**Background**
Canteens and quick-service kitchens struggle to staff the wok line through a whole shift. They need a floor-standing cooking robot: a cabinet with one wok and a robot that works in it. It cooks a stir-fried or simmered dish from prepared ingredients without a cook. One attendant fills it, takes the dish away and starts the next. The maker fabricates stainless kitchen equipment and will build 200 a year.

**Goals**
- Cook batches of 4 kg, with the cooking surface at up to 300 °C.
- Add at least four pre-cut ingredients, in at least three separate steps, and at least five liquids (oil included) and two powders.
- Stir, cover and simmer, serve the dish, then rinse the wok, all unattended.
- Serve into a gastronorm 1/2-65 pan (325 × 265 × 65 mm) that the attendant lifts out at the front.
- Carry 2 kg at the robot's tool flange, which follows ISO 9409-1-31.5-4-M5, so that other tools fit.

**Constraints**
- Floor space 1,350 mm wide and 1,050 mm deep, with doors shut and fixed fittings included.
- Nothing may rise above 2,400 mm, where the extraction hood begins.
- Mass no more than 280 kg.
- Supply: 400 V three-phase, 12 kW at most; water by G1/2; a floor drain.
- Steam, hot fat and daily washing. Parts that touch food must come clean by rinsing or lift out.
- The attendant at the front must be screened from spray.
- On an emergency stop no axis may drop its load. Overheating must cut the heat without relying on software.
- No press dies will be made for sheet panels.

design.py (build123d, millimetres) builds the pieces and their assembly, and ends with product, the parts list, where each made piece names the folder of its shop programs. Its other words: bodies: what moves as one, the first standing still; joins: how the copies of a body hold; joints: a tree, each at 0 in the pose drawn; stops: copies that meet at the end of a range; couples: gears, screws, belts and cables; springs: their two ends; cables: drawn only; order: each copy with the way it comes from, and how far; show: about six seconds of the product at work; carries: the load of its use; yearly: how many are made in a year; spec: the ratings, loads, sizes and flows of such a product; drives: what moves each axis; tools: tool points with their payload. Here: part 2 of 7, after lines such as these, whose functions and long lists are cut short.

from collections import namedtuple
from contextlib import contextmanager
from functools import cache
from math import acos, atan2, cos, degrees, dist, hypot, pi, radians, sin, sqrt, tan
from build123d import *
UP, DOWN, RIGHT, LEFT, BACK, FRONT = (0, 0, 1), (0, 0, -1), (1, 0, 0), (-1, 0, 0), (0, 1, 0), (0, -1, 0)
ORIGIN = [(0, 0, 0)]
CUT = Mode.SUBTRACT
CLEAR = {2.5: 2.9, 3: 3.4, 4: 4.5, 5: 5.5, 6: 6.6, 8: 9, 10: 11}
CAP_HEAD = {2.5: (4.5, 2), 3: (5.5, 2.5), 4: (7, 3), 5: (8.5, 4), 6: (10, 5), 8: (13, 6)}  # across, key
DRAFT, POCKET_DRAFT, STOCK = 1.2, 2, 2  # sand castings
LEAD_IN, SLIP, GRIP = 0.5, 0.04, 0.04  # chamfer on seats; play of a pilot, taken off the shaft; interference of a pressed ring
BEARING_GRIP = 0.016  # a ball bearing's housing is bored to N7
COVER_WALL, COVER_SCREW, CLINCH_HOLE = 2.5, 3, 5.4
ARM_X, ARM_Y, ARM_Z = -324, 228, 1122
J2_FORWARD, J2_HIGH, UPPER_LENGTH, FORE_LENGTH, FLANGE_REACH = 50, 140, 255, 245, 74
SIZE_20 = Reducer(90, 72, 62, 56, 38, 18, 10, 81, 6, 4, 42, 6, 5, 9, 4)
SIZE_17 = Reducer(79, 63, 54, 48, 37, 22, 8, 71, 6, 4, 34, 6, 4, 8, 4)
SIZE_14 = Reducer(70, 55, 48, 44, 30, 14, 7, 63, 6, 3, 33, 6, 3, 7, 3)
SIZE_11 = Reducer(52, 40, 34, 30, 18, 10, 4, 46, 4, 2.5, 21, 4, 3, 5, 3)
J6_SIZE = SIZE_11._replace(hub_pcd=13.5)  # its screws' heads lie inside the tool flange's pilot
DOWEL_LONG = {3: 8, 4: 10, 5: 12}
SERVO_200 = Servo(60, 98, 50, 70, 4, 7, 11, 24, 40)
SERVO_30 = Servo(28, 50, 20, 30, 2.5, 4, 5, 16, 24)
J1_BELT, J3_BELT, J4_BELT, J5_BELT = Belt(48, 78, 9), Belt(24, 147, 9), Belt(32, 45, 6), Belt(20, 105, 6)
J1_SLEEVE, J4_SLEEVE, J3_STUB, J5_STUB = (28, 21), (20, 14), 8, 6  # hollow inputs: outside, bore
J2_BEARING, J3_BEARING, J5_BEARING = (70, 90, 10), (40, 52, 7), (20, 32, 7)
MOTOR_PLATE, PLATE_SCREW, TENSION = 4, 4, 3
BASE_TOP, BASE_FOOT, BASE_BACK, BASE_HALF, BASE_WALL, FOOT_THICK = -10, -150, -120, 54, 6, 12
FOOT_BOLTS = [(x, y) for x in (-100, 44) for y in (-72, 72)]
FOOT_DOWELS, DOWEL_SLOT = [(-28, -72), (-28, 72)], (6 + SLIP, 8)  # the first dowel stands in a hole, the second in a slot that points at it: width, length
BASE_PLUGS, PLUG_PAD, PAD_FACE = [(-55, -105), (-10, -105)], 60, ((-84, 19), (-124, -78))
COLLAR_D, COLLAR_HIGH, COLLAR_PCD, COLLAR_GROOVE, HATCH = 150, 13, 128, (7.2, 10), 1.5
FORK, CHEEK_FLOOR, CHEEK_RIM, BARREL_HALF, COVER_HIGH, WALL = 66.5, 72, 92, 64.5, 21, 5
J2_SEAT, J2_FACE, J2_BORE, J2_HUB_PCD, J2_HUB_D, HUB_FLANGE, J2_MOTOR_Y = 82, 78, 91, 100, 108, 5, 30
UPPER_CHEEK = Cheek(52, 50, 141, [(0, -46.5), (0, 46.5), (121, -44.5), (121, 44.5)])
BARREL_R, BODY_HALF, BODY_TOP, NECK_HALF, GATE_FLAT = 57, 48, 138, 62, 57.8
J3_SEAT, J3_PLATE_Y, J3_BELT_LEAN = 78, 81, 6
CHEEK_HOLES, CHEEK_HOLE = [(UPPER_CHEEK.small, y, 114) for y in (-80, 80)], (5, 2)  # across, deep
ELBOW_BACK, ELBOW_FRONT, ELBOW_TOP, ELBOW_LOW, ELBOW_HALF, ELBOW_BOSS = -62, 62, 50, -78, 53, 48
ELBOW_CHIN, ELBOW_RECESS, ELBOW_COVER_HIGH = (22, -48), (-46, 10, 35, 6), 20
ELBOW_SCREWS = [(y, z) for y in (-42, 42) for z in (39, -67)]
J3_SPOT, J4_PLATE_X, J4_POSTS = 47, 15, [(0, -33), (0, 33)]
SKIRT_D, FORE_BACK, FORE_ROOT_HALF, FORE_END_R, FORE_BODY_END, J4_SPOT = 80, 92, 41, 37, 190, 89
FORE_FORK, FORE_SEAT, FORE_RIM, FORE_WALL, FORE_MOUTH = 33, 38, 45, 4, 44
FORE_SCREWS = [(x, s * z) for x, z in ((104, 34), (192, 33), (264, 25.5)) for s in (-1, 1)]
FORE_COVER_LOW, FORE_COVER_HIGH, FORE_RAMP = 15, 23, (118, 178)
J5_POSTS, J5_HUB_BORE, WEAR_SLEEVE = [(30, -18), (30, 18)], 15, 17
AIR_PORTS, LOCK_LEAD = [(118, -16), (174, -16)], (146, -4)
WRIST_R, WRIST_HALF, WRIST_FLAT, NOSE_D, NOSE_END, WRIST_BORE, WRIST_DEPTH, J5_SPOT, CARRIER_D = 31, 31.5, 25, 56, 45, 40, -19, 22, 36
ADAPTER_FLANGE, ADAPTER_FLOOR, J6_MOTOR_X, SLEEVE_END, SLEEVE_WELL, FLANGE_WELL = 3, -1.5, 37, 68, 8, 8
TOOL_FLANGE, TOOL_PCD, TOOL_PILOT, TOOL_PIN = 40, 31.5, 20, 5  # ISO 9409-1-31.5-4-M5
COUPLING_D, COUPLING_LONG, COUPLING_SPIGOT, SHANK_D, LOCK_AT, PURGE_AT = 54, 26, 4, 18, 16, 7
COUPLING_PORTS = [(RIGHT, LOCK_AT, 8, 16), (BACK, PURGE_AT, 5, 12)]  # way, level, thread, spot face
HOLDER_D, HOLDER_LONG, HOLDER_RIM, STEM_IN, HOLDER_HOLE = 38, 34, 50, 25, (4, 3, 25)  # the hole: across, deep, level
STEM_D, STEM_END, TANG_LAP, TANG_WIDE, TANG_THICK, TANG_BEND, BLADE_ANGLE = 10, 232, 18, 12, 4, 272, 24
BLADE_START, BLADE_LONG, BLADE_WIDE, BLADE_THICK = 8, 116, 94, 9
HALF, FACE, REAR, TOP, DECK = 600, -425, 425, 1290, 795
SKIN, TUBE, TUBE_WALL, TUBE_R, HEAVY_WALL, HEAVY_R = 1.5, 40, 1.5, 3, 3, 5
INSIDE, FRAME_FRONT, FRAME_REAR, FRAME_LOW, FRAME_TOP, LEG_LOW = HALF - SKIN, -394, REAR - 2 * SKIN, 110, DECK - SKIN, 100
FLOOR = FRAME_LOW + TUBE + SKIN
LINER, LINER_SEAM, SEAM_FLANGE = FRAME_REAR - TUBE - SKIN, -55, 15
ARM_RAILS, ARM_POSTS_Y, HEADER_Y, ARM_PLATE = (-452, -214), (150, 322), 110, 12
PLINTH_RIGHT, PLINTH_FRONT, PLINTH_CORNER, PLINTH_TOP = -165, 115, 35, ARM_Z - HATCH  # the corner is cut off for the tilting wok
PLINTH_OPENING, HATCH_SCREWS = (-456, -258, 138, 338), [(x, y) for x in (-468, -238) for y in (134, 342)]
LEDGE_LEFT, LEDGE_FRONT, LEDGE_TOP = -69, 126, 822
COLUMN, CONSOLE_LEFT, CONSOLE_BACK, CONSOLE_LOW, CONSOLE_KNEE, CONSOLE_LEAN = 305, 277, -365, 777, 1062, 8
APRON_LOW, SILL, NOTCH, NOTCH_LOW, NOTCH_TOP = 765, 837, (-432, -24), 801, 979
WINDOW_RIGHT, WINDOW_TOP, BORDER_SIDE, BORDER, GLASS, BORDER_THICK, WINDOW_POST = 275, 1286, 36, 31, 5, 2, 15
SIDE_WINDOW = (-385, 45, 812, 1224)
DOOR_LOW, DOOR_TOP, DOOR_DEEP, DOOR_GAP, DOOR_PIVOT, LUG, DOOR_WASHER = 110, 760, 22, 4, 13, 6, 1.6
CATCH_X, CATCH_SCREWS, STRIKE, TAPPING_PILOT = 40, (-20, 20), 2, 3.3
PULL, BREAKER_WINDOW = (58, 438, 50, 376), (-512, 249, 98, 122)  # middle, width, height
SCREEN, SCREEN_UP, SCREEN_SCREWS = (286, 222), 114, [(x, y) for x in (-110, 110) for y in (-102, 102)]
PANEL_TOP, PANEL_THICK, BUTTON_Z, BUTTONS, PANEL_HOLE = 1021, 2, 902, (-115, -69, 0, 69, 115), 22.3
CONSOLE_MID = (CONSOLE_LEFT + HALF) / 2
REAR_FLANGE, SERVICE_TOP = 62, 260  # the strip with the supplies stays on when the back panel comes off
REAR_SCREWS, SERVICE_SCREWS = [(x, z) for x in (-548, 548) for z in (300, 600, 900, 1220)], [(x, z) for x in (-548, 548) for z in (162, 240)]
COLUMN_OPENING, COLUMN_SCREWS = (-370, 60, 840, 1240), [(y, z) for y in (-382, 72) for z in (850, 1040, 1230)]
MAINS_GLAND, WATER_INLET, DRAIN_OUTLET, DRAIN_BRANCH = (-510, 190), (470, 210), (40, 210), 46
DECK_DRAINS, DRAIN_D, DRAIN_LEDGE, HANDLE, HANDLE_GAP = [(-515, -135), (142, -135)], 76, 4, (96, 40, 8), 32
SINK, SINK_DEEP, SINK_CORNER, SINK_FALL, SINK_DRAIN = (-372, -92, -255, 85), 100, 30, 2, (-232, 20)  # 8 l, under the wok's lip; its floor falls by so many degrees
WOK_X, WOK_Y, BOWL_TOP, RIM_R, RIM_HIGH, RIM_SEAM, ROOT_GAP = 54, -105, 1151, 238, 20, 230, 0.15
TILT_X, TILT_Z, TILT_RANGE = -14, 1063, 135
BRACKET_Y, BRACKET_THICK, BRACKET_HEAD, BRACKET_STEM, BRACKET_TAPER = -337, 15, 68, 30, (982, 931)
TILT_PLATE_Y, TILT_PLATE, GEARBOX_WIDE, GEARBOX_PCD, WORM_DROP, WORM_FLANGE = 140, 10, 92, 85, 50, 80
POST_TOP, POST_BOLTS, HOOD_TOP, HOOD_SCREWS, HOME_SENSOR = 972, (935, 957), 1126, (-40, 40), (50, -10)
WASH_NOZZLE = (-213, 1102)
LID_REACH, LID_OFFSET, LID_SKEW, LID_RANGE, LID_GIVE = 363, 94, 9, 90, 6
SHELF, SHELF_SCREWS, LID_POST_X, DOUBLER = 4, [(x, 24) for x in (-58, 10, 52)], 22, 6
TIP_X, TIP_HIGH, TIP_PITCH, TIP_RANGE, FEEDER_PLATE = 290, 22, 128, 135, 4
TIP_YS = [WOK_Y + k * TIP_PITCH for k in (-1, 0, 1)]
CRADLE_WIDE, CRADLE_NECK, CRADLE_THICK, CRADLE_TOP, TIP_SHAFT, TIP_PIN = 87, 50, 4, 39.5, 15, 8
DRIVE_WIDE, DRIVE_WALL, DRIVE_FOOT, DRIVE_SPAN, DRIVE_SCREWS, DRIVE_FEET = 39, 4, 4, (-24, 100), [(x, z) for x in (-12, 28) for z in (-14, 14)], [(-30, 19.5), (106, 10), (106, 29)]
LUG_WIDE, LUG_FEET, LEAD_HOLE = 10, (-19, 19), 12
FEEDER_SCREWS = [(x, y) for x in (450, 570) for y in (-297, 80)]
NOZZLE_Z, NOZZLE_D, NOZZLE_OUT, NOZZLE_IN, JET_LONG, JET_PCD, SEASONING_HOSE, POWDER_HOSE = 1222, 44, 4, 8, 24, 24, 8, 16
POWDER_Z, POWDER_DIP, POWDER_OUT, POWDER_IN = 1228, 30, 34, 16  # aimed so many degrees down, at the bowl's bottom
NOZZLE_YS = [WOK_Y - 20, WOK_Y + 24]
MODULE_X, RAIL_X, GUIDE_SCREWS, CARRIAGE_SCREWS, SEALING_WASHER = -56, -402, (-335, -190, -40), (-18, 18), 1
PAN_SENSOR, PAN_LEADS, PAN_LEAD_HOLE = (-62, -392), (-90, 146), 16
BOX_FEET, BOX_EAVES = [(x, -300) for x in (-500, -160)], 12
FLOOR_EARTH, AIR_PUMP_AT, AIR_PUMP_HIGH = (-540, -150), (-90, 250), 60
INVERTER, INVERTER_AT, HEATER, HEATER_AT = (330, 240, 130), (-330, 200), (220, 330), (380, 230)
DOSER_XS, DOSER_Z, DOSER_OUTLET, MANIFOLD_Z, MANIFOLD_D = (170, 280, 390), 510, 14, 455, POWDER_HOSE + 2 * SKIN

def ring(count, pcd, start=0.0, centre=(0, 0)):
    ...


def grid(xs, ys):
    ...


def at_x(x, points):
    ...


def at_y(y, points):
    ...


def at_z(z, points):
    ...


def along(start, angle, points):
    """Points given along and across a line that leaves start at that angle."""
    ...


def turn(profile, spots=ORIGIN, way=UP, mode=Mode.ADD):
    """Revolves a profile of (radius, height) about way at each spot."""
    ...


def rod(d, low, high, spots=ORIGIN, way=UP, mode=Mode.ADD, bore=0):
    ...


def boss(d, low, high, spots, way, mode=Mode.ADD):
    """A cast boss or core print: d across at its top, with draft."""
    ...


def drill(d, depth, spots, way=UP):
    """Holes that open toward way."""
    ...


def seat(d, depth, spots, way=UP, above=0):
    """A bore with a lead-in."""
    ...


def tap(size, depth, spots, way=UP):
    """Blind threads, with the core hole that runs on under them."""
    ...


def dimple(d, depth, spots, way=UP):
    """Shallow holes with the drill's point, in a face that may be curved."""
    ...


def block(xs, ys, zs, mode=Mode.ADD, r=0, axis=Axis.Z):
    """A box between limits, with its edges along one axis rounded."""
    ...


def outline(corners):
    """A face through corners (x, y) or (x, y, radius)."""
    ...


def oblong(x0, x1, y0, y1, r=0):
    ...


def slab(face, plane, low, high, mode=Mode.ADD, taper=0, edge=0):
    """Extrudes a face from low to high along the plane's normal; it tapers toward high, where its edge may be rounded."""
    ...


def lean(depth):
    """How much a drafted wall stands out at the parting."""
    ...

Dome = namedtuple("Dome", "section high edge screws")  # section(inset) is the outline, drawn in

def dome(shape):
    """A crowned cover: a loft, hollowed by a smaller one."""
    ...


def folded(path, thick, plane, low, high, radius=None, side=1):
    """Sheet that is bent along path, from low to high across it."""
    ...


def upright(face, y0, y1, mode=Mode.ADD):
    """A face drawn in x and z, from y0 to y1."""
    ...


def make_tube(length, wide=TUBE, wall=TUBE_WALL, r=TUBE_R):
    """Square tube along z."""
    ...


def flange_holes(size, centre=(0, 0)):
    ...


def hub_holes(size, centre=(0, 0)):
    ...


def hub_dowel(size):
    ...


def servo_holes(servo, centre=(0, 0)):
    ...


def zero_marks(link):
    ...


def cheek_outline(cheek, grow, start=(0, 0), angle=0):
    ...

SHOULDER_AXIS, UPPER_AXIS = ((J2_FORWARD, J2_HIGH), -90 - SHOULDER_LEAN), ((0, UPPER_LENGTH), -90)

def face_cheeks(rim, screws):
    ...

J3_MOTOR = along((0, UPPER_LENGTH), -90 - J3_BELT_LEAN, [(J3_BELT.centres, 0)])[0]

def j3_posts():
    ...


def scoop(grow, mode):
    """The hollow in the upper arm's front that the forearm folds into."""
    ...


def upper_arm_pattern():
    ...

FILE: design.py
@cache
def upper_arm_core():
    """The gap of the fork with the scoop, and the hollow of body and barrel with its windows."""
    with BuildPart() as core:
        slab(oblong(-80, 80, BODY_TOP - 1.4, UPPER_LENGTH + 78, 3), Plane.XZ, 0, FORK, taper=DRAFT)
        with BuildPart():
            scoop(0, Mode.ADD)
            slab(oblong(-70, 78, 60, BODY_TOP + 5, 3), Plane.XZ, 0, FORK - 1, Mode.INTERSECT, DRAFT)
        with BuildPart() as inside:
            hollow = oblong(WALL - BODY_HALF, BODY_HALF - WALL, BARREL_R - 2, BODY_TOP - WALL - 1, 6)
            slab(hollow, Plane.XZ, 0, FORK)  # under the cheek it reaches out to the pocket's floor, which keeps the wall even
            slab(cheek_outline(UPPER_CHEEK, -WALL, *UPPER_AXIS), Plane.XZ, 0, FORK, Mode.INTERSECT)
            fillet(inside.faces().sort_by(Axis.Y)[0].edges(), 3)
            slab(hollow, Plane.XZ, -20, NECK_HALF - WALL)
            scoop(WALL, CUT)
            block((-100, 100), (0, 30), (0, 200), CUT)
        slab(outline([(*p, 5) for p in along(J3_MOTOR, 90 - J3_BELT_LEAN, [(-22, -22), (23, -22), (23, 22), (-22, 22)])]), Plane.XZ, 50, CHEEK_FLOOR + 14, taper=DRAFT)
        boss(SIZE_17.pilot - 2 * STOCK - 2, FORK - 1, CHEEK_RIM + 8, [(0, 0, UPPER_LENGTH)], FRONT)
        mirror(about=Plane.XZ)
        room, inner = BARREL_R - WALL, J2_MOTOR_Y - STOCK
        turn([(0, -BARREL_HALF - 15), (39, -BARREL_HALF - 15), (40, -BARREL_HALF + 13), (room - 3, -BARREL_HALF + 15), (room, -BARREL_HALF + 18), (room, inner - 3), (room - 3, inner), (22.5, inner), (22.5, 42), (29, 42), (29, 52), (43, 52), (42, BARREL_HALF + 15), (0, BARREL_HALF + 15)], way=BACK)
        block((WALL - BODY_HALF, BODY_HALF - WALL - 10), (18 - BARREL_HALF, inner - 3), (20, BARREL_R + 10), r=6)
    return core.part


def make_upper_arm():
    flange_y, j3 = J2_FACE - SIZE_20.seat - SIZE_20.thick, [(0, UPPER_LENGTH)]
    with BuildPart() as arm:
        add(upper_arm_pattern())
        add(upper_arm_core(), mode=CUT)
        face_cheeks(CHEEK_RIM, along(*UPPER_AXIS, UPPER_CHEEK.screws))
        block((-30, 30), (-99, 99), (-99, -GATE_FLAT), CUT)  # where the runner is milled off
        for s in (-1, 1):
            drill(SIZE_17.flange + 2, CHEEK_RIM - J3_SEAT, at_y(s * CHEEK_RIM, j3), (0, s, 0))
            seat(SIZE_17.pilot, J3_SEAT - FORK, at_y(s * J3_SEAT, j3), (0, s, 0))
            drill(SIZE_17.screw, J3_SEAT - FORK, at_y(s * J3_SEAT, flange_holes(SIZE_17, j3[0])), (0, s, 0))
        drill(12, STOCK, at_y(J3_PLATE_Y + STOCK, j3_posts()), BACK)
        tap(PLATE_SCREW, 8, at_y(J3_PLATE_Y, j3_posts()), BACK)
        drill(SIZE_20.flange + 1, BARREL_HALF - flange_y, [(0, BARREL_HALF, 0)], BACK)
        seat(SIZE_20.tail, flange_y - (J2_FACE - SIZE_20.length - 0.5), [(0, flange_y, 0)], BACK)
        drill(SERVO_200.pilot, 20, [(0, flange_y - 5, 0)], BACK)
        tap(SIZE_20.screw, 9, at_y(flange_y, flange_holes(SIZE_20)), BACK)
        seat(J2_BEARING[1] - BEARING_GRIP, J2_BEARING[2], [(0, -BARREL_HALF, 0)], FRONT)
        drill(84, BARREL_HALF + J2_MOTOR_Y, [(0, -BARREL_HALF, 0)], FRONT)
        tap(SERVO_200.screw, 7, at_y(J2_MOTOR_Y, servo_holes(SERVO_200)), FRONT)
        dimple(*CHEEK_HOLE, CHEEK_HOLES, RIGHT)
        zero_marks("upper arm")
    return arm.part


UPPER_DOME = Dome(lambda inset: cheek_outline(UPPER_CHEEK, -inset), COVER_HIGH, 20, UPPER_CHEEK.screws)


@cache
def make_upper_arm_cover():
    with BuildPart() as cover:
        add(dome(UPPER_DOME))
    return cover.part


def elbow_outline(grow, back, front):
    chin_x, chin_z = ELBOW_CHIN
    return outline([(back, ELBOW_LOW - grow), (chin_x + 0.35 * grow, ELBOW_LOW - grow, 20 + grow), (front, chin_z - 1.2 * grow + (front - ELBOW_FRONT) * 0.75, 0), (front, ELBOW_TOP + grow), (back, ELBOW_TOP + grow)])


@cache
def elbow_pattern():
    back, front = ELBOW_BACK - STOCK, ELBOW_FRONT + STOCK
    with BuildPart() as body:
        slab(elbow_outline(lean(ELBOW_HALF), back - 20, front + 20), Plane.XZ, 0, ELBOW_HALF, taper=DRAFT, edge=11)
        slab(oblong(back - 1.2, front + 1.2, -120, 120), Plane.XZ, 0, ELBOW_HALF + 1, Mode.INTERSECT, DRAFT)
        turn([(0, 0), (ELBOW_BOSS + lean(BARREL_HALF), 0), (ELBOW_BOSS, BARREL_HALF - 1), (ELBOW_BOSS - 1, BARREL_HALF), (0, BARREL_HALF)], way=FRONT)
        mirror(about=Plane.XZ)
    return body.part


def j4_posts():
    return along((0, -J4_BELT.centres), 90, J4_POSTS)


@cache
def elbow_core():
    """The room of the fourth motor and its belt, printed through the back, the front and the idle side."""
    x0, x1, half, deep = ELBOW_RECESS
    with BuildPart() as core:
        slab(elbow_outline(-WALL, ELBOW_BACK - 10, ELBOW_FRONT - 10), Plane.XZ, 0, ELBOW_HALF - WALL, edge=6)
        block((x0 - WALL, x1 + WALL), (-half - WALL, 1), (ELBOW_LOW - 1, ELBOW_LOW + deep + 4), CUT)
        for y, z in ELBOW_SCREWS[:2]:
            block((ELBOW_BACK - 30, ELBOW_BACK + 14), (y + 5, y - 20), (z - 5 * z / abs(z), 1.5 * z), CUT, 3, Axis.X)
        y, z = min(j4_posts())
        block((J4_PLATE_X, J4_PLATE_X + 13), (y + 7, y - 30), (z - 8, z + 8), CUT, 3, Axis.X)
        slab(oblong(ELBOW_BACK - 28, ELBOW_BACK - STOCK - 0.1, ELBOW_LOW - 3, ELBOW_TOP + 3, 0), Plane.XZ, 0, ELBOW_HALF + 1, taper=DRAFT)
        turn([(0, 40), (ELBOW_BOSS - 9, 40), (ELBOW_BOSS - 9, 50), (ELBOW_BOSS - 13, 54), (0, 54)], way=FRONT)
        mirror(about=Plane.XZ)
        rod(2 * ELBOW_BOSS - 10, J3_SPOT - STOCK, 56, way=BACK, mode=CUT)
        turn([(0, ELBOW_FRONT - 12), (SIZE_14.tail / 2 - STOCK, ELBOW_FRONT - 12), (SIZE_14.tail / 2 - STOCK, ELBOW_FRONT + 20), (SIZE_14.tail / 2 - STOCK - 1, ELBOW_FRONT + 30), (0, ELBOW_FRONT + 30)], way=RIGHT)
        boss(42, 50, BARREL_HALF + 15, ORIGIN, FRONT)
    return core.part


def make_elbow():
    x0, x1, half, deep = ELBOW_RECESS
    face = J3_SEAT - SIZE_17.seat
    with BuildPart() as elbow:
        add(elbow_pattern())
        add(elbow_core(), mode=CUT)
        block((ELBOW_FRONT, 200), (-99, 99), (-99, 99), CUT)
        block((-200, ELBOW_BACK), (-99, 99), (-99, 99), CUT)
        block((x0, x1), (-half, half), (-99, ELBOW_LOW + deep), CUT, 5)
        seat(SIZE_14.tail, 12, [(ELBOW_FRONT, 0, 0)], RIGHT)
        tap(SIZE_14.screw, 7, at_x(ELBOW_FRONT, flange_holes(SIZE_14)), RIGHT)
        tap(COVER_SCREW, 8, at_x(ELBOW_BACK, ELBOW_SCREWS), LEFT)
        tap(PLATE_SCREW, 8, at_x(J4_PLATE_X, j4_posts()), LEFT)
        drill(SIZE_17.pilot + 3, BARREL_HALF - face - 3, [(0, BARREL_HALF, 0)], BACK)
        seat(SIZE_17.hub, 3, [(0, face + 3, 0)], BACK)
        drill(CLEAR[SIZE_17.hub_screw], face - J3_SPOT, at_y(face, hub_holes(SIZE_17)), BACK)
        drill(SIZE_17.hub_screw, face - J3_SPOT, at_y(face, hub_dowel(SIZE_17)), BACK)
        seat(J3_BEARING[1] - BEARING_GRIP, J3_BEARING[2], [(0, -BARREL_HALF, 0)], FRONT)
        drill(47, BARREL_HALF + J3_SPOT, [(0, -BARREL_HALF, 0)], FRONT)
        zero_marks("elbow")
    return elbow.part


ELBOW_DOME = Dome(lambda inset: oblong(inset - ELBOW_HALF, ELBOW_HALF - inset, ELBOW_LOW + inset, ELBOW_TOP - inset, 12 - 0.3 * inset), ELBOW_COVER_HIGH, 14, ELBOW_SCREWS)


def make_elbow_cover():
    with BuildPart() as cover:
        add(dome(ELBOW_DOME))
    return cover.part


def fore_outline(grow):
    """A forearm cheek: square at the root, round at the wrist."""
    half, r = FORE_ROOT_HALF + grow, FORE_END_R + grow
    back = FORE_BACK - grow
    far = hypot(FORE_LENGTH - back, half)
    touch = acos((back - FORE_LENGTH) / far) - acos(r / far)
    a = (FORE_LENGTH + r * cos(touch), r * sin(touch))
    with BuildSketch(mode=Mode.PRIVATE) as face:
        with BuildLine():
            Polyline(a, (back, half), (back, -half), (a[0], -a[1]))
            ThreePointArc((a[0], -a[1]), (FORE_LENGTH + r, 0), a)
        make_face()
        fillet(face.vertices().group_by(Axis.X)[0], max(10 + grow, 5))
    return face.sketch


def j5_posts():
    return along((FORE_LENGTH - J5_BELT.centres, 0), 0, J5_POSTS)


@cache
def forearm_pattern():
    top, start = FORE_RIM + STOCK, ELBOW_FRONT + 2 - STOCK
    with BuildPart() as body:
        slab(fore_outline(lean(FORE_RIM)), Plane.XZ, 0, top, taper=DRAFT)
        slab(fore_outline(-3.6), Plane.XZ, top, FORE_SEAT + STOCK, CUT, POCKET_DRAFT)
        boss(8, FORE_SEAT, top, at_y(0, FORE_SCREWS), FRONT)
        mirror(about=Plane.XZ)
        turn([(0, start - 1), (SKIRT_D / 2 - 0.5, start), (SKIRT_D / 2, start + 3), (SKIRT_D / 2, FORE_BACK + 2), (0, FORE_BACK + 2)], way=RIGHT)
    return body.part


@cache
def forearm_core():
    """The gap of the fork, and the room of the fifth motor with its windows."""
    x = FORE_LENGTH - J5_BELT.centres
    with BuildPart() as core:
        slab(oblong(FORE_BODY_END - 0.7, FORE_LENGTH + 60, -60, 60, 3), Plane.XZ, 0, FORE_FORK, taper=DRAFT)
        slab(oblong(FORE_BACK + 3, FORE_BODY_END - 6, FORE_WALL + 1 - FORE_ROOT_HALF + 1.5, FORE_ROOT_HALF - FORE_WALL - 2.5, 5), Plane.XZ, 0, FORE_FORK - 3, edge=3)
        slab(oblong(FORE_BACK + 8, x + 24, -23, 23, 5), Plane.XZ, 20, FORE_RIM + 4, taper=DRAFT)
        boss(SIZE_11.pilot - 2 * STOCK - 1.5, FORE_FORK - 1, FORE_RIM + 8, [(FORE_LENGTH, 0, 0)], FRONT)
        mirror(about=Plane.XZ)
        rod(FORE_MOUTH - 2 * STOCK, FORE_BODY_END - 10, FORE_BODY_END + 5, way=RIGHT)
        face = ELBOW_FRONT + SIZE_14.seat + SIZE_14.thick
        turn([(0, ELBOW_FRONT - 22), (SIZE_14.flange / 2 - 1, ELBOW_FRONT - 21), (SIZE_14.flange / 2 - 1, face - 7), (SIZE_14.flange / 2 - 4, face - 4), (7, face - 4), (7, FORE_BACK + 4), (0, FORE_BACK + 4)], way=RIGHT)
    return core.part


def make_forearm():
    start, face, j5 = ELBOW_FRONT + 2, ELBOW_FRONT + SIZE_14.seat + SIZE_14.thick, [(FORE_LENGTH, 0)]
    with BuildPart() as arm:
        add(forearm_pattern())
        add(forearm_core(), mode=CUT)
        block((0, start), (-99, 99), (-99, 99), CUT)
        drill(SIZE_14.flange + 3, face - 2 - start, [(start, 0, 0)], LEFT)
        seat(SIZE_14.hub, 2, [(face - 2, 0, 0)], LEFT)
        drill(J4_SLEEVE[1] + 4, 15, [(face, 0, 0)], LEFT)
        drill(CLEAR[SIZE_14.hub_screw], 15, at_x(face, hub_holes(SIZE_14)), LEFT)
        drill(SIZE_14.hub_screw, 15, at_x(face, hub_dowel(SIZE_14)), LEFT)
        drill(7.5, 7, at_x(J4_SPOT + 7, hub_holes(SIZE_14)), RIGHT)
        drill(FORE_MOUTH, 10, [(FORE_BODY_END + 1, 0, 0)], RIGHT)
        face_cheeks(FORE_RIM, FORE_SCREWS)
        for s in (-1, 1):
            drill(SIZE_11.flange + 1, FORE_RIM - FORE_SEAT, at_y(s * FORE_RIM, j5), (0, s, 0))
            seat(SIZE_11.pilot, FORE_SEAT - FORE_FORK, at_y(s * FORE_SEAT, j5), (0, s, 0))
            drill(SIZE_11.screw, FORE_SEAT - FORE_FORK, at_y(s * FORE_SEAT, flange_holes(SIZE_11, j5[0])), (0, s, 0))
        x = FORE_LENGTH - J5_BELT.centres
        block((x - 25, x + 41), (FORE_SEAT, FORE_RIM), (-26, 26), CUT, 5, Axis.Y)
        drill(PLATE_SCREW, 9, at_y(FORE_SEAT, j5_posts()), BACK)
        drill(12, 3, at_z(FORE_ROOT_HALF + 1, AIR_PORTS))
        drill(5, 9, at_z(FORE_ROOT_HALF - 1, AIR_PORTS))
        drill(3.5, 11, at_z(FORE_ROOT_HALF + 1, [LOCK_LEAD]))
        zero_marks("forearm")
    return arm.part


def forearm_cover_body(inset):
    x0, x1 = FORE_RAMP
    with BuildPart(mode=Mode.PRIVATE) as body:
        slab(fore_outline(-inset), Plane.XY, 0, FORE_COVER_HIGH - inset, taper=8)
        slab(outline([(x0, 30), (x0, FORE_COVER_HIGH - inset), (x1, FORE_COVER_LOW - inset), (400, FORE_COVER_LOW - inset), (400, 30)]), Plane.XZ, -60, 60, CUT)
        fillet([e for e in body.edges() if e.bounding_box().min.Z > 5 and (abs(e.center().Y) > 1 or not x0 - 1 < e.center().X < x1 + 1)], 5 - inset)
    return body.part


def forearm_cover_notches(r, low):
    """The screws lie in notches that open to the side."""
    for x, y in FORE_SCREWS:
        corners = along((x, y), degrees(atan2(y, max(x - FORE_LENGTH, 0))), [(-r, -r), (14, -r), (14, r), (-r, r)])
        slab(outline([(*p, r - 0.2) for p in corners]), Plane.XY, low, FORE_COVER_HIGH + 1, CUT, -POCKET_DRAFT)


def forearm_cover_room():
    with BuildPart(mode=Mode.PRIVATE) as room:
        add(forearm_cover_body(2))
        forearm_cover_notches(4.8, -0.5)
    return room.part


@cache
def make_forearm_cover():
    with BuildPart() as cover:
        add(forearm_cover_body(0))
        add(forearm_cover_room(), mode=CUT)
        forearm_cover_notches(3.3, 4)
        drill(CLEAR[COVER_SCREW], 4, at_z(4, FORE_SCREWS))
    return cover.part


@cache
def make_mouth_plug():
    """Snaps into the opening through which the forearm's screws are driven"""
    r = FORE_MOUTH / 2
    with BuildPart() as plug:
        turn([(0, 1.5), (r + 2, 1.5), (r + 2, 0), (r - 0.1, 0), (r - 0.1, -6.6), (r + 0.3, -6.6), (r - 0.6, -10), (r - 1.5, -10), (r - 1.5, -1), (r - 2.5, 0), (0, 0)])
        with BuildSketch():
            with PolarLocations(r, 6):
                Rectangle(8, 2)  # slits that leave six springy fingers
        extrude(amount=-10, mode=CUT)
    return plug.part


@cache
def make_air_fitting():
    """M5 push-in elbow."""
    with BuildPart() as fitting:
        turn([(0, -4), (2.5, -4), (2.5, 0), (5, 0), (5, 4), (4, 4), (4, 19), (0, 19)])
        rod(11, -5, 13, [(0, 0, 14)], RIGHT)
        drill(4, 10, [(13, 0, 14)], RIGHT)
    return fitting.part


@cache
def wrist_pattern():
    r = NOSE_D / 2
    with BuildPart() as body:
        turn([(0, -WRIST_FLAT - 6.5), (WRIST_R - 1, -WRIST_FLAT - 4), (WRIST_R, -WRIST_FLAT - 3), (WRIST_R, WRIST_HALF + 1), (WRIST_R - 1, WRIST_HALF + STOCK), (0, WRIST_HALF + STOCK + 2.5)], way=BACK)
        turn([(0, 0), (r, 0), (r, NOSE_END + STOCK), (0, NOSE_END + STOCK + 2.5)], way=RIGHT)
    return body.part


@cache
def wrist_core():
    r = WRIST_BORE / 2 - STOCK
    with BuildPart() as core:
        turn([(0, WRIST_DEPTH + STOCK), (r, WRIST_DEPTH + STOCK), (r, NOSE_END + 30), (0, NOSE_END + 31)], way=RIGHT)
        turn([(0, 0), (CARRIER_D / 2 - 3, 0), (CARRIER_D / 2 - 3, WRIST_FLAT + 25), (0, WRIST_FLAT + 26)], way=FRONT)
    return core.part


def make_wrist():
    face = FORE_SEAT - SIZE_11.seat
    with BuildPart() as wrist:
        add(wrist_pattern())
        add(wrist_core(), mode=CUT)
        block((NOSE_END, 99), (-99, 99), (-99, 99), CUT)
        block((-99, 99), (WRIST_HALF, 99), (-99, 99), CUT)
        drill(2 * WRIST_R + 2, 9, [(0, -WRIST_FLAT - 9, 0)], FRONT)
        seat(WRIST_BORE, NOSE_END - WRIST_DEPTH, [(NOSE_END, 0, 0)], RIGHT)
        tap(SIZE_11.screw, 6.5, at_x(NOSE_END, flange_holes(SIZE_11)), RIGHT)
        seat(CARRIER_D, 6, [(0, -WRIST_FLAT, 0)], FRONT)
        drill(30, WRIST_FLAT + J5_SPOT, [(0, -WRIST_FLAT, 0)], FRONT)
        drill(SIZE_11.pilot + 2, WRIST_HALF - face - 2, [(0, WRIST_HALF, 0)], BACK)
        seat(SIZE_11.hub, 2, [(0, face + 2, 0)], BACK)
        drill(CLEAR[SIZE_11.hub_screw], face - J5_SPOT, at_y(face, hub_holes(SIZE_11)), BACK)
        drill(SIZE_11.hub_screw, face - J5_SPOT, at_y(face, hub_dowel(SIZE_11)), BACK)
        zero_marks("wrist")
    return wrist.part


def make_bearing_carrier():
    """The bright ring on the wrist's idle side, pressed in; it holds the support bearing."""
    high, r, b = WRIST_HALF - WRIST_FLAT, (CARRIER_D + GRIP) / 2, (J5_BEARING[1] - BEARING_GRIP) / 2
    with BuildPart() as carrier:
        turn([(14.5, -4), (r - LEAD_IN, -4), (r, LEAD_IN - 4), (r, 0), (WRIST_R, 0), (WRIST_R, high - LEAD_IN), (WRIST_R - LEAD_IN, high), (b + LEAD_IN, high), (b, high - LEAD_IN), (b, high - J5_BEARING[2]), (14.5, high - J5_BEARING[2])])
    return carrier.part


def make_j6_adapter():
    """Lines up the sixth motor with its reducer; z = 0 lies on the wrist's nose"""
    r, back, tail = (WRIST_BORE - SLIP) / 2, J6_MOTOR_X - NOSE_END, ADAPTER_FLOOR
    with BuildPart() as adapter:
        turn([(SERVO_30.pilot / 2, back), (r - LEAD_IN, back), (r, back + LEAD_IN), (r, 0), (SIZE_11.flange / 2, 0), (SIZE_11.flange / 2, ADAPTER_FLANGE), (SIZE_11.tail / 2 + LEAD_IN, ADAPTER_FLANGE), (SIZE_11.tail / 2, ADAPTER_FLANGE - LEAD_IN), (SIZE_11.tail / 2, tail), (SERVO_30.pilot / 2, tail)])
        drill(CLEAR[SIZE_11.screw], ADAPTER_FLANGE, at_z(ADAPTER_FLANGE, flange_holes(SIZE_11)))
        drill(SERVO_30.screw, tail - back, at_z(back, servo_holes(SERVO_30)), DOWN)
    return adapter.part


def make_nose_sleeve():
    """Clamps and covers the sixth reducer; z = 0 lies on the reducer's flange."""
    r, skirt, top, bore = NOSE_D / 2, 0.3 - ADAPTER_FLANGE - SIZE_11.thick, SLEEVE_END - NOSE_END - ADAPTER_FLANGE - SIZE_11.thick, TOOL_FLANGE / 2 + 0.1
    with BuildPart() as sleeve:
        turn([(SIZE_11.flange / 2 + 0.1, skirt), (r, skirt), (r, top - 1), (r - 1, top), (bore + 0.3, top), (bore, top - 0.3), (bore, LEAD_IN), (bore + LEAD_IN, 0), (SIZE_11.flange / 2 + 0.1, 0)])
        drill(CLEAR[SIZE_11.screw], top, at_z(top, flange_holes(SIZE_11)))
        drill(4.8, SLEEVE_WELL, at_z(top, flange_holes(SIZE_11)))
        zero_marks("nose sleeve")
    return sleeve.part


J6_FACE = NOSE_END + ADAPTER_FLANGE + SIZE_11.thick + SIZE_11.seat


def make_tool_flange():
    """ISO 9409-1-31.5-4-M5: rim 40 h8, pilot 20 H7, pin hole 5 H7. z = 0 lies on the reducer's output."""
    r, top = TOOL_FLANGE / 2 - 0.01, FLANGE_REACH - J6_FACE
    with BuildPart() as flange:
        turn([(0, -2), (3.5, -2), (4 - SLIP / 2, -1.5), (4 - SLIP / 2, 0), (r, 0), (r, top - LEAD_IN), (r - LEAD_IN, top), (0, top)])
        seat(TOOL_PILOT, FLANGE_WELL, [(0, 0, top)])
        drill(CLEAR[J6_SIZE.hub_screw], top, at_z(top, hub_holes(J6_SIZE)))
        drill(J6_SIZE.hub_screw, top, at_z(top, hub_dowel(J6_SIZE)))
        drill(5, top, at_z(top, ring(4, TOOL_PCD)))
        drill(TOOL_PIN, top, at_z(top, ring(1, TOOL_PCD, 135)))
    return flange.part


# ======== Tool: z runs out from the flange, the lock lies toward +x


def make_coupling():
    r, bore = COUPLING_D / 2, SHANK_D / 2
    with BuildPart() as coupling:
        turn([(4, -COUPLING_SPIGOT), (TOOL_PILOT / 2 - LEAD_IN, -COUPLING_SPIGOT), ((TOOL_PILOT - SLIP) / 2, LEAD_IN - COUPLING_SPIGOT), ((TOOL_PILOT - SLIP) / 2, 0), (r, 0), (r, COUPLING_LONG - 1.5), (r - 1.5, COUPLING_LONG), (bore + 1, COUPLING_LONG), (bore, COUPLING_LONG - 1), (bore, 3), (4, 3)])
        drill(CLEAR[5], COUPLING_LONG, at_z(COUPLING_LONG, ring(4, TOOL_PCD, 45)))
        drill(9, 6, at_z(COUPLING_LONG, ring(4, TOOL_PCD, 45)))
        dimple(TOOL_PIN, DOWEL_LONG[TOOL_PIN] / 2 + 1, at_z(0, ring(1, TOOL_PCD, 180)), DOWN)
        for way, z, size, spot_d in COUPLING_PORTS:  # the lock, and the purge air that keeps fat out of the bore
            mouth = [(r * way[0], r * way[1], z)]
            drill(spot_d, 2, mouth, way)
            drill(size, r - 5, mouth, way)
    return coupling.part


def make_tool_lock():
    with BuildPart() as lock:
        turn([(0, -20), (2.45, -20), (2.45, -10), (4, -10), (4, 0), (7, 0), (7, 3), (0, 3)])
        block((-10, 10), (-10, 10), (3, 19), r=3)
    return lock.part


def make_holder():
    r, shank = HOLDER_D / 2, (SHANK_D - SLIP) / 2
    with BuildPart() as holder:
        turn([(0, -21), (shank - 1, -21), (shank, -20), (shank, 0), (r, 0), (r, HOLDER_LONG - 3), (HOLDER_RIM / 2, HOLDER_LONG - 3), (HOLDER_RIM / 2, HOLDER_LONG - LEAD_IN), (HOLDER_RIM / 2 - LEAD_IN, HOLDER_LONG), (0, HOLDER_LONG)])
        drill(STEM_D, STEM_IN, [(0, 0, HOLDER_LONG)])
        drill(5, 5, [(shank, 0, LOCK_AT - COUPLING_LONG)], RIGHT)
        dimple(*HOLDER_HOLE[:2], [(-r, 0, HOLDER_HOLE[2])], LEFT)
    return holder.part


STEM_START = FLANGE_REACH + COUPLING_LONG + HOLDER_LONG - STEM_IN


def make_stem():
    length, r = STEM_END - STEM_START, STEM_D / 2 - 0.01
    with BuildPart() as stem:
        turn([(0, 0), (r - LEAD_IN, 0), (r, LEAD_IN), (r, length - 1), (r - 1, length), (0, length)])
        block((-9, 9), (-TANG_THICK / 2, 9), (length - TANG_LAP, length), CUT)
    return stem.part


def blade_plane():
    """The middle of the tang beyond its bend: x across, y along the blade."""
    a = radians(BLADE_ANGLE)
    return Plane(origin=(0, 0, TANG_BEND - STEM_END + TANG_LAP), x_dir=RIGHT, z_dir=(0, -cos(a), sin(a)))


def make_tang():
    """Laps onto the stem's flat; its paddle stiffens the blade"""
    plane, a, bend = blade_plane(), radians(BLADE_ANGLE), TANG_BEND - STEM_END + TANG_LAP
    with BuildPart() as tang:
        folded([(0, 0), (0, bend), (20 * sin(a), bend + 20 * cos(a))], TANG_THICK, Plane.YZ, -TANG_WIDE / 2, TANG_WIDE / 2, radius=4, side=0)
        slab(outline([(-TANG_WIDE / 2, 19), (TANG_WIDE / 2, 19), (TANG_WIDE / 2, 34, 6), (22, 52, 6), (22, 76, 6), (-22, 76, 6), (-22, 52, 6), (-TANG_WIDE / 2, 34, 6)]), plane, -TANG_THICK / 2, TANG_THICK / 2)
    return tang.part


def tang_in_blade():
    return blade_plane().location.inverse() * make_tang()

@cache
def blade_body():
    """Silicone, with a thick rim round a shallow dish, and a bevelled edge."""
    half, tip, top = BLADE_WIDE / 2, BLADE_START + BLADE_LONG, BLADE_THICK / 2
    with BuildPart() as blade:
        slab(outline([(-8, BLADE_START), (8, BLADE_START), (8, 28, 14), (half - 4, 54, 38), (half, tip - 8, 5), (0, tip + 1, 150), (-half, tip - 8, 5), (4 - half, 54, 38), (-8, 28, 14)]), Plane.XY, -top, top)
        slab(outline([(0, 35, 18), (half - 10, 60, 28), (half - 5, tip + 20), (5 - half, tip + 20), (10 - half, 60, 28)]), Plane.XY, -top - 1, 1.2 - top, CUT)
        slab(outline([(tip - 28, top), (tip + 2, 2.2 - top), (tip + 2, top + 1), (tip - 28, top + 1)]), Plane.YZ, -60, 60, CUT)
    return blade.part


def make_blade():
    tang = tang_in_blade()
    with BuildPart() as blade:
        add(blade_body())
        add(tang, mode=CUT)
    return blade.part


# ======== Frame

LONG_RAIL, CROSS_RAIL = 2 * (INSIDE - TUBE), FRAME_REAR - FRAME_FRONT - 2 * TUBE
BRACKET_BOLTS = [(TILT_X + x, BRACKET_Y - BRACKET_THICK / 2) for x in (-8, 8)]
ARM_PLATE_TOP = ARM_Z + BASE_FOOT
GUARD_SCREWS, AIR_ENTRY = grid((BASE_BACK - 1, 31), (-30, 30)), (BASE_PLUGS[1][0], 0)


@cache
def make_leg():
    return make_tube(FRAME_TOP - LEG_LOW)


@cache
def make_long_rail():
    return make_tube(LONG_RAIL)


def catch_holes():
    return [(0, -TUBE / 2, LONG_RAIL / 2 + s * CATCH_X + x) for s in (-1, 1) for x in CATCH_SCREWS]


def make_front_rail():
    with BuildPart() as rail:
        add(make_tube(LONG_RAIL))
        drill(TAPPING_PILOT, TUBE_WALL, catch_holes(), FRONT)
    return rail.part


@cache
def make_cross_rail():
    return make_tube(CROSS_RAIL)


def make_header_rail():
    """Runs behind the sink, and carries the stub rail under the arm's right posts."""
    return make_tube(TILT_X - ARM_RAILS[0] - TUBE, wall=HEAVY_WALL, r=HEAVY_R)


def make_stub_rail():
    return make_tube(FRAME_REAR - HEADER_Y - 1.5 * TUBE)


def wok_rail_holes():
    return [(x - TILT_X, TUBE / 2, y - FRAME_FRONT - TUBE) for x, y in BRACKET_BOLTS]


def make_wok_rail():
    """Runs under the tilt axis; the wok's front bracket is bolted down through it."""
    with BuildPart() as rail:
        add(make_tube(CROSS_RAIL, wall=HEAVY_WALL, r=HEAVY_R))
        drill(CLEAR[6], TUBE, wok_rail_holes(), BACK)
        drill(CAP_HEAD[6][0] + 2, HEAVY_WALL, wok_rail_holes(), BACK)
    return rail.part


@cache
def make_arm_post():
    return make_tube(ARM_PLATE_TOP - ARM_PLATE - FRAME_TOP)


def wok_post_holes():
    return [(0, TUBE / 2, z - FRAME_TOP) for z in POST_BOLTS]


def make_wok_post():
    with BuildPart() as post:
        add(make_tube(POST_TOP - FRAME_TOP, wall=HEAVY_WALL, r=HEAVY_R))
        drill(CLEAR[8], TUBE, wok_post_holes(), BACK)
        drill(CAP_HEAD[8][0] + 2, HEAVY_WALL, wok_post_holes(), BACK)
    return post.part


def make_lid_post():
    return make_tube(TOP - SKIN - FRAME_TOP - 20)


def make_arm_plate():
    with BuildPart() as plate:
        slab(oblong(ARM_RAILS[0] - 24 - ARM_X, ARM_RAILS[1] + 24 - ARM_X, ARM_POSTS_Y[0] - 24 - ARM_Y, ARM_POSTS_Y[1] + 24 - ARM_Y, 6), Plane.XY, -ARM_PLATE, 0)
        drill(CLEAR[8], ARM_PLATE, at_z(0, FOOT_BOLTS))
        drill(6, ARM_PLATE, at_z(0, FOOT_DOWELS))
        block((BASE_BACK + 6, 24), (-46, 46), (-ARM_PLATE, 0), CUT, 10)  # the first motor and its belt are changed from below
        drill(4, ARM_PLATE, at_z(0, GUARD_SCREWS))
    return plate.part


def make_belt_guard():
    (x0, _), (x1, _) = min(GUARD_SCREWS), max(GUARD_SCREWS)
    with BuildPart() as guard:
        slab(oblong(x0 - 7, x1 + 7, -52, 52, 6), Plane.XY, -SKIN, 0)
        drill(CLEAR[4], SKIN, at_z(0, GUARD_SCREWS))
        drill(LEAD_HOLE, SKIN, at_z(0, [AIR_ENTRY]))
    return guard.part


@cache
def make_foot():
    """An adjustable bullet foot; the leg stands on its shoulder."""
    half = TUBE / 2 - TUBE_WALL + 0.02
    with BuildPart() as foot:
        turn([(0, 0), (22, 0), (24, 4), (24, 10), (15, 16), (15, 58), (19, 60), (19, LEG_LOW - 3), (0, LEG_LOW - 3)])
        block((-TUBE / 2, TUBE / 2), (-TUBE / 2, TUBE / 2), (LEG_LOW - 3, LEG_LOW), r=TUBE_R)
        block((-half, half), (-half, half), (LEG_LOW, LEG_LOW + 35), r=2)
    return foot.part


# ======== Skins

INVERTER_FEET = [(INVERTER_AT[0] + x, INVERTER_AT[1] + y) for x, y in grid((-140, 140), (-95, 95))]
HEATER_FEET, AIR_PUMP_FEET = ring(3, 160, 90, HEATER_AT), ring(2, 80, 90, AIR_PUMP_AT)


def make_floor():
    x, y0, y1 = INSIDE - TUBE - 1, FRAME_FRONT + TUBE + 1, FRAME_REAR - TUBE - 1
    with BuildPart() as floor:
        block((-x, x), (FRAME_FRONT + 3, FRAME_REAR - 3), (FLOOR - SKIN, FLOOR))
        block((3 - INSIDE, INSIDE - 3), (y0, y1), (FLOOR - SKIN, FLOOR))
        drill(CLEAR[5], SKIN, at_z(FLOOR, INVERTER_FEET + HEATER_FEET + AIR_PUMP_FEET))
        drill(CLEAR[4], SKIN, at_z(FLOOR, BOX_FEET))
        drill(CLINCH_HOLE, SKIN, at_z(FLOOR, [FLOOR_EARTH]))
        for k in range(9):
            block((INVERTER_AT[0] - 100 + 24 * k, INVERTER_AT[0] - 92 + 24 * k), (-120, 60), (0, 200), CUT, 3)  # the inverter draws its air here
    return floor.part


def make_deck():
    post = TILT_PLATE_Y + TILT_PLATE
    with BuildPart() as deck:
        slab(outline([(-INSIDE, FACE + SKIN), (INSIDE, FACE + SKIN), (INSIDE, LINER), (PLINTH_RIGHT - 12, LINER), (PLINTH_RIGHT - 12, PLINTH_FRONT + PLINTH_CORNER - 4, 5), (PLINTH_RIGHT - PLINTH_CORNER, PLINTH_FRONT + 8, 5), (-INSIDE, PLINTH_FRONT + 8)]), Plane.XY, FRAME_TOP, DECK)
        block((TILT_X - 20.5, TILT_X + 20.5), (post - 0.5, post + TUBE + 0.5), (0, 900), CUT, 4)
        block((COLUMN + 25, INSIDE - 50), (-330, 340), (0, 900), CUT, 20)  # the way up into the column
        slab(oblong(*SINK, SINK_CORNER), Plane.XY, FRAME_TOP, DECK, CUT)
        drill(DRAIN_D, SKIN, at_z(DECK, DECK_DRAINS))
        drill(CLEAR[6], SKIN, at_z(DECK, BRACKET_BOLTS))
        drill(CLEAR[5], SKIN, at_z(DECK, grid((MODULE_X, RAIL_X), GUIDE_SCREWS)))
        drill(PAN_LEAD_HOLE, SKIN, at_z(DECK, [PAN_LEADS]))
    return deck.part


CONSOLE_TOP_Y = FACE + (TOP - CONSOLE_KNEE) * tan(radians(CONSOLE_LEAN))


def side_skin(s, corners):
    """A side of the cabinet, with the flange that the back panel is screwed to."""
    bend = REAR - 3 * SKIN
    slab(outline(corners), Plane.YZ, s * INSIDE, s * HALF)
    folded([(s * HALF, bend - 10), (s * HALF, REAR - SKIN), (s * (HALF - REAR_FLANGE), REAR - SKIN)], SKIN, Plane.XY, FRAME_LOW, TOP - 4, side=s)
    drill(TAPPING_PILOT, SKIN, at_y(REAR - SKIN, [p for p in REAR_SCREWS + SERVICE_SCREWS if p[0] * s > 0]), BACK)


def make_left_side():
    y0, y1, z0, z1 = SIDE_WINDOW
    with BuildPart() as side:
        side_skin(-1, [(FRAME_FRONT, FRAME_LOW), (REAR - 5, FRAME_LOW), (REAR - 5, TOP - 4), (FACE + SKIN, TOP - 4), (FACE + SKIN, SILL), (FACE, SILL), (FACE, APRON_LOW), (FRAME_FRONT, APRON_LOW)])
        folded([(-HALF, TOP - 20), (-HALF, TOP), (12 - HALF, TOP)], SKIN, Plane.XZ, -LINER + 1, -FACE - 21, side=-1)
        block((-700, -500), (y0, y1), (z0, z1), CUT, 20, Axis.X)
    return side.part


def make_right_side():
    with BuildPart() as side:
        side_skin(1, [(FRAME_FRONT, FRAME_LOW), (REAR - 5, FRAME_LOW), (REAR - 5, TOP - SKIN), (CONSOLE_TOP_Y + 2.5, TOP - SKIN, 2), (FACE + 1.6, CONSOLE_KNEE), (FACE + 1.6, CONSOLE_LOW + 4), (FRAME_FRONT, CONSOLE_LOW + 4)])
        slab(oblong(*COLUMN_OPENING, 20), Plane.YZ, INSIDE, HALF, CUT)
        drill(CLINCH_HOLE, SKIN, at_x(HALF, COLUMN_SCREWS), RIGHT)
    return side.part


def make_column_cover():
    """Behind it a hand reaches the screen's screws, the buttons' nuts and the spouts' hoses"""
    y0, y1, z0, z1 = COLUMN_OPENING
    with BuildPart() as cover:
        slab(oblong(y0 - 20, y1 + 20, z0 - 10, z1 + 10, 8), Plane.YZ, HALF, HALF + 1)
        drill(CLEAR[4], 1, at_x(HALF, COLUMN_SCREWS), LEFT)
    return cover.part


def make_back_panel():
    with BuildPart() as panel:
        with BuildSketch(Plane.XZ.offset(-REAR)):
            add(oblong(3 - HALF, HALF - 3, SERVICE_TOP + 1, TOP - 4, 3))
            with Locations((INVERTER_AT[0] + 60, 420), (450, 1050)):
                with GridLocations(80, 20, 3, 6):
                    SlotOverall(64, 8, mode=CUT)
        extrude(amount=SKIN)
        drill(CLEAR[4], SKIN, at_y(REAR, REAR_SCREWS), BACK)
    return panel.part


def make_service_panel():
    with BuildPart() as panel:
        upright(oblong(3 - HALF, HALF - 3, FRAME_LOW, SERVICE_TOP, 3), REAR - SKIN, REAR)
        drill(CLEAR[4], SKIN, at_y(REAR, SERVICE_SCREWS), BACK)
        for d, spot in ((32.4, MAINS_GLAND), (21.4, WATER_INLET), (48.4, DRAIN_OUTLET)):
            drill(d, SKIN, at_y(REAR, [spot]), BACK)
    return panel.part


LID_HINGE = (WOK_X + LID_REACH * sin(radians(LID_SKEW)), WOK_Y + LID_REACH * cos(radians(LID_SKEW)), BOWL_TOP + LID_OFFSET)
LID_CABLE, WOK_CABLES = (LID_HINGE[0] - 24, LID_HINGE[2] + 4), [(90, TILT_Z), (170, TILT_Z - WORM_DROP)]
SHELF_HOLES = [(LID_HINGE[0] + x, LID_HINGE[2] - TIP_HIGH + z) for x, z in SHELF_SCREWS]


def liner_sheet(s, end):
    """One of the two sheets of the cooking bay's back wall; they meet flange to flange."""
    folded([(LINER, FRAME_TOP), (LINER, TOP), (REAR, TOP)], SKIN, Plane.YZ, *sorted((LINER_SEAM + 4 * s, end)), side=-1)
    folded([(LINER_SEAM + 20 * s, LINER), (LINER_SEAM, LINER), (LINER_SEAM, LINER + SEAM_FLANGE)], SKIN, Plane.XY, FRAME_TOP, TOP - 4, side=-s)


def make_left_liner():
    with BuildPart() as liner:
        liner_sheet(-1, -INSIDE)
    return liner.part


def make_liner():
    with BuildPart() as liner:
        liner_sheet(1, COLUMN)
        drill(LEAD_HOLE + 4, SKIN, at_y(LINER, [LID_CABLE]), FRONT)
        drill(40, SKIN, at_y(LINER, WOK_CABLES), FRONT)
        drill(CLEAR[4], SKIN, at_y(LINER, SHELF_HOLES), FRONT)
    return liner.part


def make_lid_doubler():
    """Behind the liner; it leads the lid's moment into the post"""
    y = LINER + SKIN
    with BuildPart() as plate:
        upright(oblong(LID_POST_X + TUBE / 2, LID_HINGE[0] + 76, TOP - 120, TOP - 22, 3), y, y + DOUBLER)
        drill(4, DOUBLER, at_y(y, SHELF_HOLES), FRONT)
        block((LID_CABLE[0] - 18, LID_CABLE[0] + 18), (y, y + DOUBLER), (LID_CABLE[1] - 18, TOP), CUT, 8, Axis.Y)  # well clear of the lead, which the shelf's grommet holds
    return plate.part


PLINTH_PATH = [(-INSIDE, PLINTH_FRONT), (PLINTH_RIGHT - PLINTH_CORNER, PLINTH_FRONT), (PLINTH_RIGHT, PLINTH_FRONT + PLINTH_CORNER), (PLINTH_RIGHT, LINER)]


def make_plinth_wall():
    with BuildPart() as wall:
        folded(PLINTH_PATH, SKIN, Plane.XY, DECK, PLINTH_TOP - SKIN)
        drill(13.4, SKIN, at_y(PLINTH_FRONT, [WASH_NOZZLE]), FRONT)
    return wall.part


def make_plinth_top():
    x0, x1, y0, y1 = PLINTH_OPENING
    with BuildPart() as top:
        slab(outline([PLINTH_PATH[0], *[(*p, 2 * SKIN) for p in PLINTH_PATH[1:3]], PLINTH_PATH[3], (-INSIDE, LINER)]), Plane.XY, PLINTH_TOP - SKIN, PLINTH_TOP)
        block((x0, x1), (y0, y1), (0, TOP), CUT, 8)
        drill(CLINCH_HOLE, SKIN, at_z(PLINTH_TOP, HATCH_SCREWS))
    return top.part


def make_hatch():
    """Closes the plinth round the arm, and lifts out with it."""
    spots = [(x - ARM_X, y - ARM_Y) for x, y in HATCH_SCREWS]
    (x0, y0), (x1, y1) = min(spots), max(spots)
    with BuildPart() as hatch:
        slab(oblong(x0 - 10, x1 + 10, y0 - 10, y1 + 10, 8), Plane.XY, -HATCH, 0)
        drill(SIZE_20.flange + 6, HATCH, ORIGIN)
        drill(CLEAR[4], HATCH, at_z(0, spots + ring(4, COLLAR_PCD, 45)))
    return hatch.part


def make_ledge():
    post = TILT_PLATE_Y + TILT_PLATE
    with BuildPart() as ledge:
        folded([(LEDGE_FRONT, DECK), (LEDGE_FRONT, LEDGE_TOP), (LINER, LEDGE_TOP)], SKIN, Plane.YZ, LEDGE_LEFT + 4, COLUMN, side=-1)
        folded([(LEDGE_LEFT, DECK), (LEDGE_LEFT, LEDGE_TOP), (0, LEDGE_TOP)], SKIN, Plane.XZ, -LINER, -LEDGE_FRONT - 4, side=-1)
        block((TILT_X - 20.2, TILT_X + 20.2), (post - 0.2, post + TUBE + 0.2), (810, 900), CUT, HEAVY_R)
    return ledge.part


def drive_notches():
    """The tippers' drives and lug drop into the column's corner; a bead of silicone closes the gap round them"""
    side = CRADLE_WIDE / 2 + 1
    for y in TIP_YS:
        block((COLUMN - 1, TIP_X + DRIVE_SPAN[1] + 13), (y - side + 1, y - side - DRIVE_WIDE - 1), (TOP - 2 * TIP_HIGH - 2, TOP), CUT)
    block((COLUMN - 1, TIP_X + 27), (TIP_YS[2] + side - 1, TIP_YS[2] + side + LUG_WIDE + 1), (TOP - 10, TOP), CUT)


def make_column_wall():
    with BuildPart() as wall:
        folded([(CONSOLE_LEFT, FACE + SKIN), (CONSOLE_LEFT, CONSOLE_BACK), (COLUMN, CONSOLE_BACK), (COLUMN, LINER)], SKIN, Plane.XY, DECK, TOP - SKIN, side=-1)
        drill(NOZZLE_D - 5.8, SKIN, [(COLUMN, NOZZLE_YS[0], NOZZLE_Z)], LEFT)
        with BuildSketch(Plane.YZ.offset(COLUMN)):
            with Locations((NOZZLE_YS[1], POWDER_Z)):
                SlotOverall(MANIFOLD_D + 3.9, MANIFOLD_D + 0.1, rotation=90)
        extrude(amount=SKIN, mode=CUT)
        drive_notches()
    return wall.part


def make_column_top():
    with BuildPart() as top:
        slab(outline([(CONSOLE_LEFT, CONSOLE_TOP_Y + 20), (HALF, CONSOLE_TOP_Y + 20), (HALF, REAR), (COLUMN, REAR), (COLUMN, CONSOLE_BACK), (CONSOLE_LEFT, CONSOLE_BACK)]), Plane.XY, TOP - SKIN, TOP)
        drill(CLINCH_HOLE, SKIN, at_z(TOP, FEEDER_SCREWS))
        drive_notches()
    return top.part


def screen_plane():
    a = radians(CONSOLE_LEAN)
    return Plane(origin=(CONSOLE_MID, FACE + SCREEN_UP * sin(a), CONSOLE_KNEE + SCREEN_UP * cos(a)), x_dir=RIGHT, z_dir=(0, -cos(a), sin(a)))


def make_console():
    plane = screen_plane()
    with BuildPart() as console:
        folded([(FRAME_FRONT, CONSOLE_LOW), (FACE, CONSOLE_LOW), (FACE, CONSOLE_KNEE), (CONSOLE_TOP_Y, TOP), (CONSOLE_TOP_Y + 20, TOP)], SKIN, Plane.YZ, CONSOLE_LEFT + SKIN, HALF, side=-1)
        slab(oblong(-125, 125, -94, 94, 4), plane, -5, 5, CUT)
        drill(CLEAR[4], SKIN, [plane.from_local_coords(p) for p in SCREEN_SCREWS], tuple(plane.z_dir))
        drill(PANEL_HOLE, SKIN, at_y(FACE, [(CONSOLE_MID + x, BUTTON_Z) for x in BUTTONS]), FRONT)
    return console.part


def make_switch_panel():
    with BuildPart() as panel:
        upright(oblong(CONSOLE_LEFT + 1, HALF - 1, SILL, PANEL_TOP, 1), FACE - PANEL_THICK, FACE)
        drill(PANEL_HOLE, PANEL_THICK, at_y(FACE, [(CONSOLE_MID + x, BUTTON_Z) for x in BUTTONS]), BACK)
    return panel.part


def make_apron():
    with BuildPart() as apron:
        folded([(FRAME_FRONT, APRON_LOW), (FACE, APRON_LOW), (FACE, SILL), (FACE + 24, SILL)], SKIN, Plane.YZ, -INSIDE, CONSOLE_LEFT, side=-1)
        upright(oblong(*NOTCH, NOTCH_LOW, 900, 2), FACE - 1, FACE + 30, CUT)
        block((-HALF, DOOR_PIVOT + 18 - HALF), (FACE + DOOR_PIVOT - 8.6, 0), (APRON_LOW, APRON_LOW + SKIN), CUT)  # room for the hinge lug
    return apron.part


@cache
def make_window_post():
    return make_tube(WINDOW_TOP - SILL, WINDOW_POST, r=2)


def make_top_rail():
    with BuildPart() as rail:
        block((0, CONSOLE_LEFT + HALF), (0, 20), (0, TOP - WINDOW_TOP))
    return rail.part


def make_window_frame():
    x0, x1, low, top = 2 - HALF, WINDOW_RIGHT, SILL + BORDER, WINDOW_TOP - BORDER
    with BuildPart() as frame:
        upright(oblong(x0, x1, SILL, WINDOW_TOP - 0.5), FACE, FACE + BORDER_THICK)
        upright(oblong(x0 + BORDER_SIDE, x1 - BORDER_SIDE, low, top, 1), FACE, FACE + BORDER_THICK, CUT)
        block(NOTCH, (FACE, FACE + BORDER_THICK), (SILL, low + 5), CUT)
    return frame.part


def make_front_glass():
    with BuildPart() as glass:
        upright(outline([(2 - HALF, SILL), (NOTCH[0], SILL), (NOTCH[0], NOTCH_TOP, 16), (NOTCH[1], NOTCH_TOP, 16), (NOTCH[1], SILL), (WINDOW_RIGHT, SILL), (WINDOW_RIGHT, WINDOW_TOP - 0.5), (2 - HALF, WINDOW_TOP - 0.5)]), FACE + BORDER_THICK, FACE + BORDER_THICK + GLASS)
    return glass.part


def make_side_glass():
    y0, y1, z0, z1 = SIDE_WINDOW
    with BuildPart() as glass:
        block((-INSIDE, GLASS - INSIDE), (y0 - 12, y1 + 12), (z0 - 12, z1 + 12), r=25, axis=Axis.X)
    return glass.part


# ======== Doors


def door(s, cut_out):
    """A tray that hangs on two pivots at its outer edge; s is its side."""
    x0, x1 = sorted((s * DOOR_GAP / 2, s * HALF))
    x, z, wide, high = cut_out
    back = FACE + DOOR_DEEP
    with BuildPart() as leaf:
        folded([(x0, back), (x0, FACE), (x1, FACE), (x1, back)], SKIN, Plane.XY, DOOR_LOW + 4, DOOR_TOP - 4)
        folded([(back, DOOR_LOW), (FACE, DOOR_LOW), (FACE, DOOR_TOP), (back, DOOR_TOP)], SKIN, Plane.YZ, x0 + 4, x1 - 4, side=-1)
        upright(oblong(x - wide / 2 + 5, x + wide / 2 - 5, z - high / 2 + 5, z + high / 2 - 5, 3), FACE, FACE + SKIN, CUT)
        drill(8.2, DOOR_TOP - DOOR_LOW, [(*door_pivot(s), DOOR_TOP)])
    return leaf.part


def door_pivot(s):
    return s * (HALF - DOOR_PIVOT), FACE + DOOR_PIVOT


def make_left_door():
    return door(-1, BREAKER_WINDOW)


def make_right_door():
    return door(1, PULL)


@cache
def make_hinge_lug():
    """Welded to a leg; the origin is the pivot"""
    reach = FRAME_FRONT - door_pivot(-1)[1]
    with BuildPart() as lug:
        slab(outline([(-8, -8, 7), (8, -8, 7), (16, reach), (-8, reach)]), Plane.XY, -LUG / 2, LUG / 2)
        drill(6, LUG, [(0, 0, LUG / 2)])
    return lug.part


@cache
def make_pivot_screw():
    """A shoulder screw; z = 0 is its shoulder's end."""
    with BuildPart() as screw:
        turn([(0, -LUG), (3, -LUG), (3, 0), (3.98, 0), (3.98, 3.5), (6.5, 3.5), (6.5, 9), (0, 9)])
        with BuildSketch(Plane.XY.offset(9)):
            RegularPolygon(2, 6, major_radius=False)
        extrude(amount=-3, mode=CUT)
    return screw.part
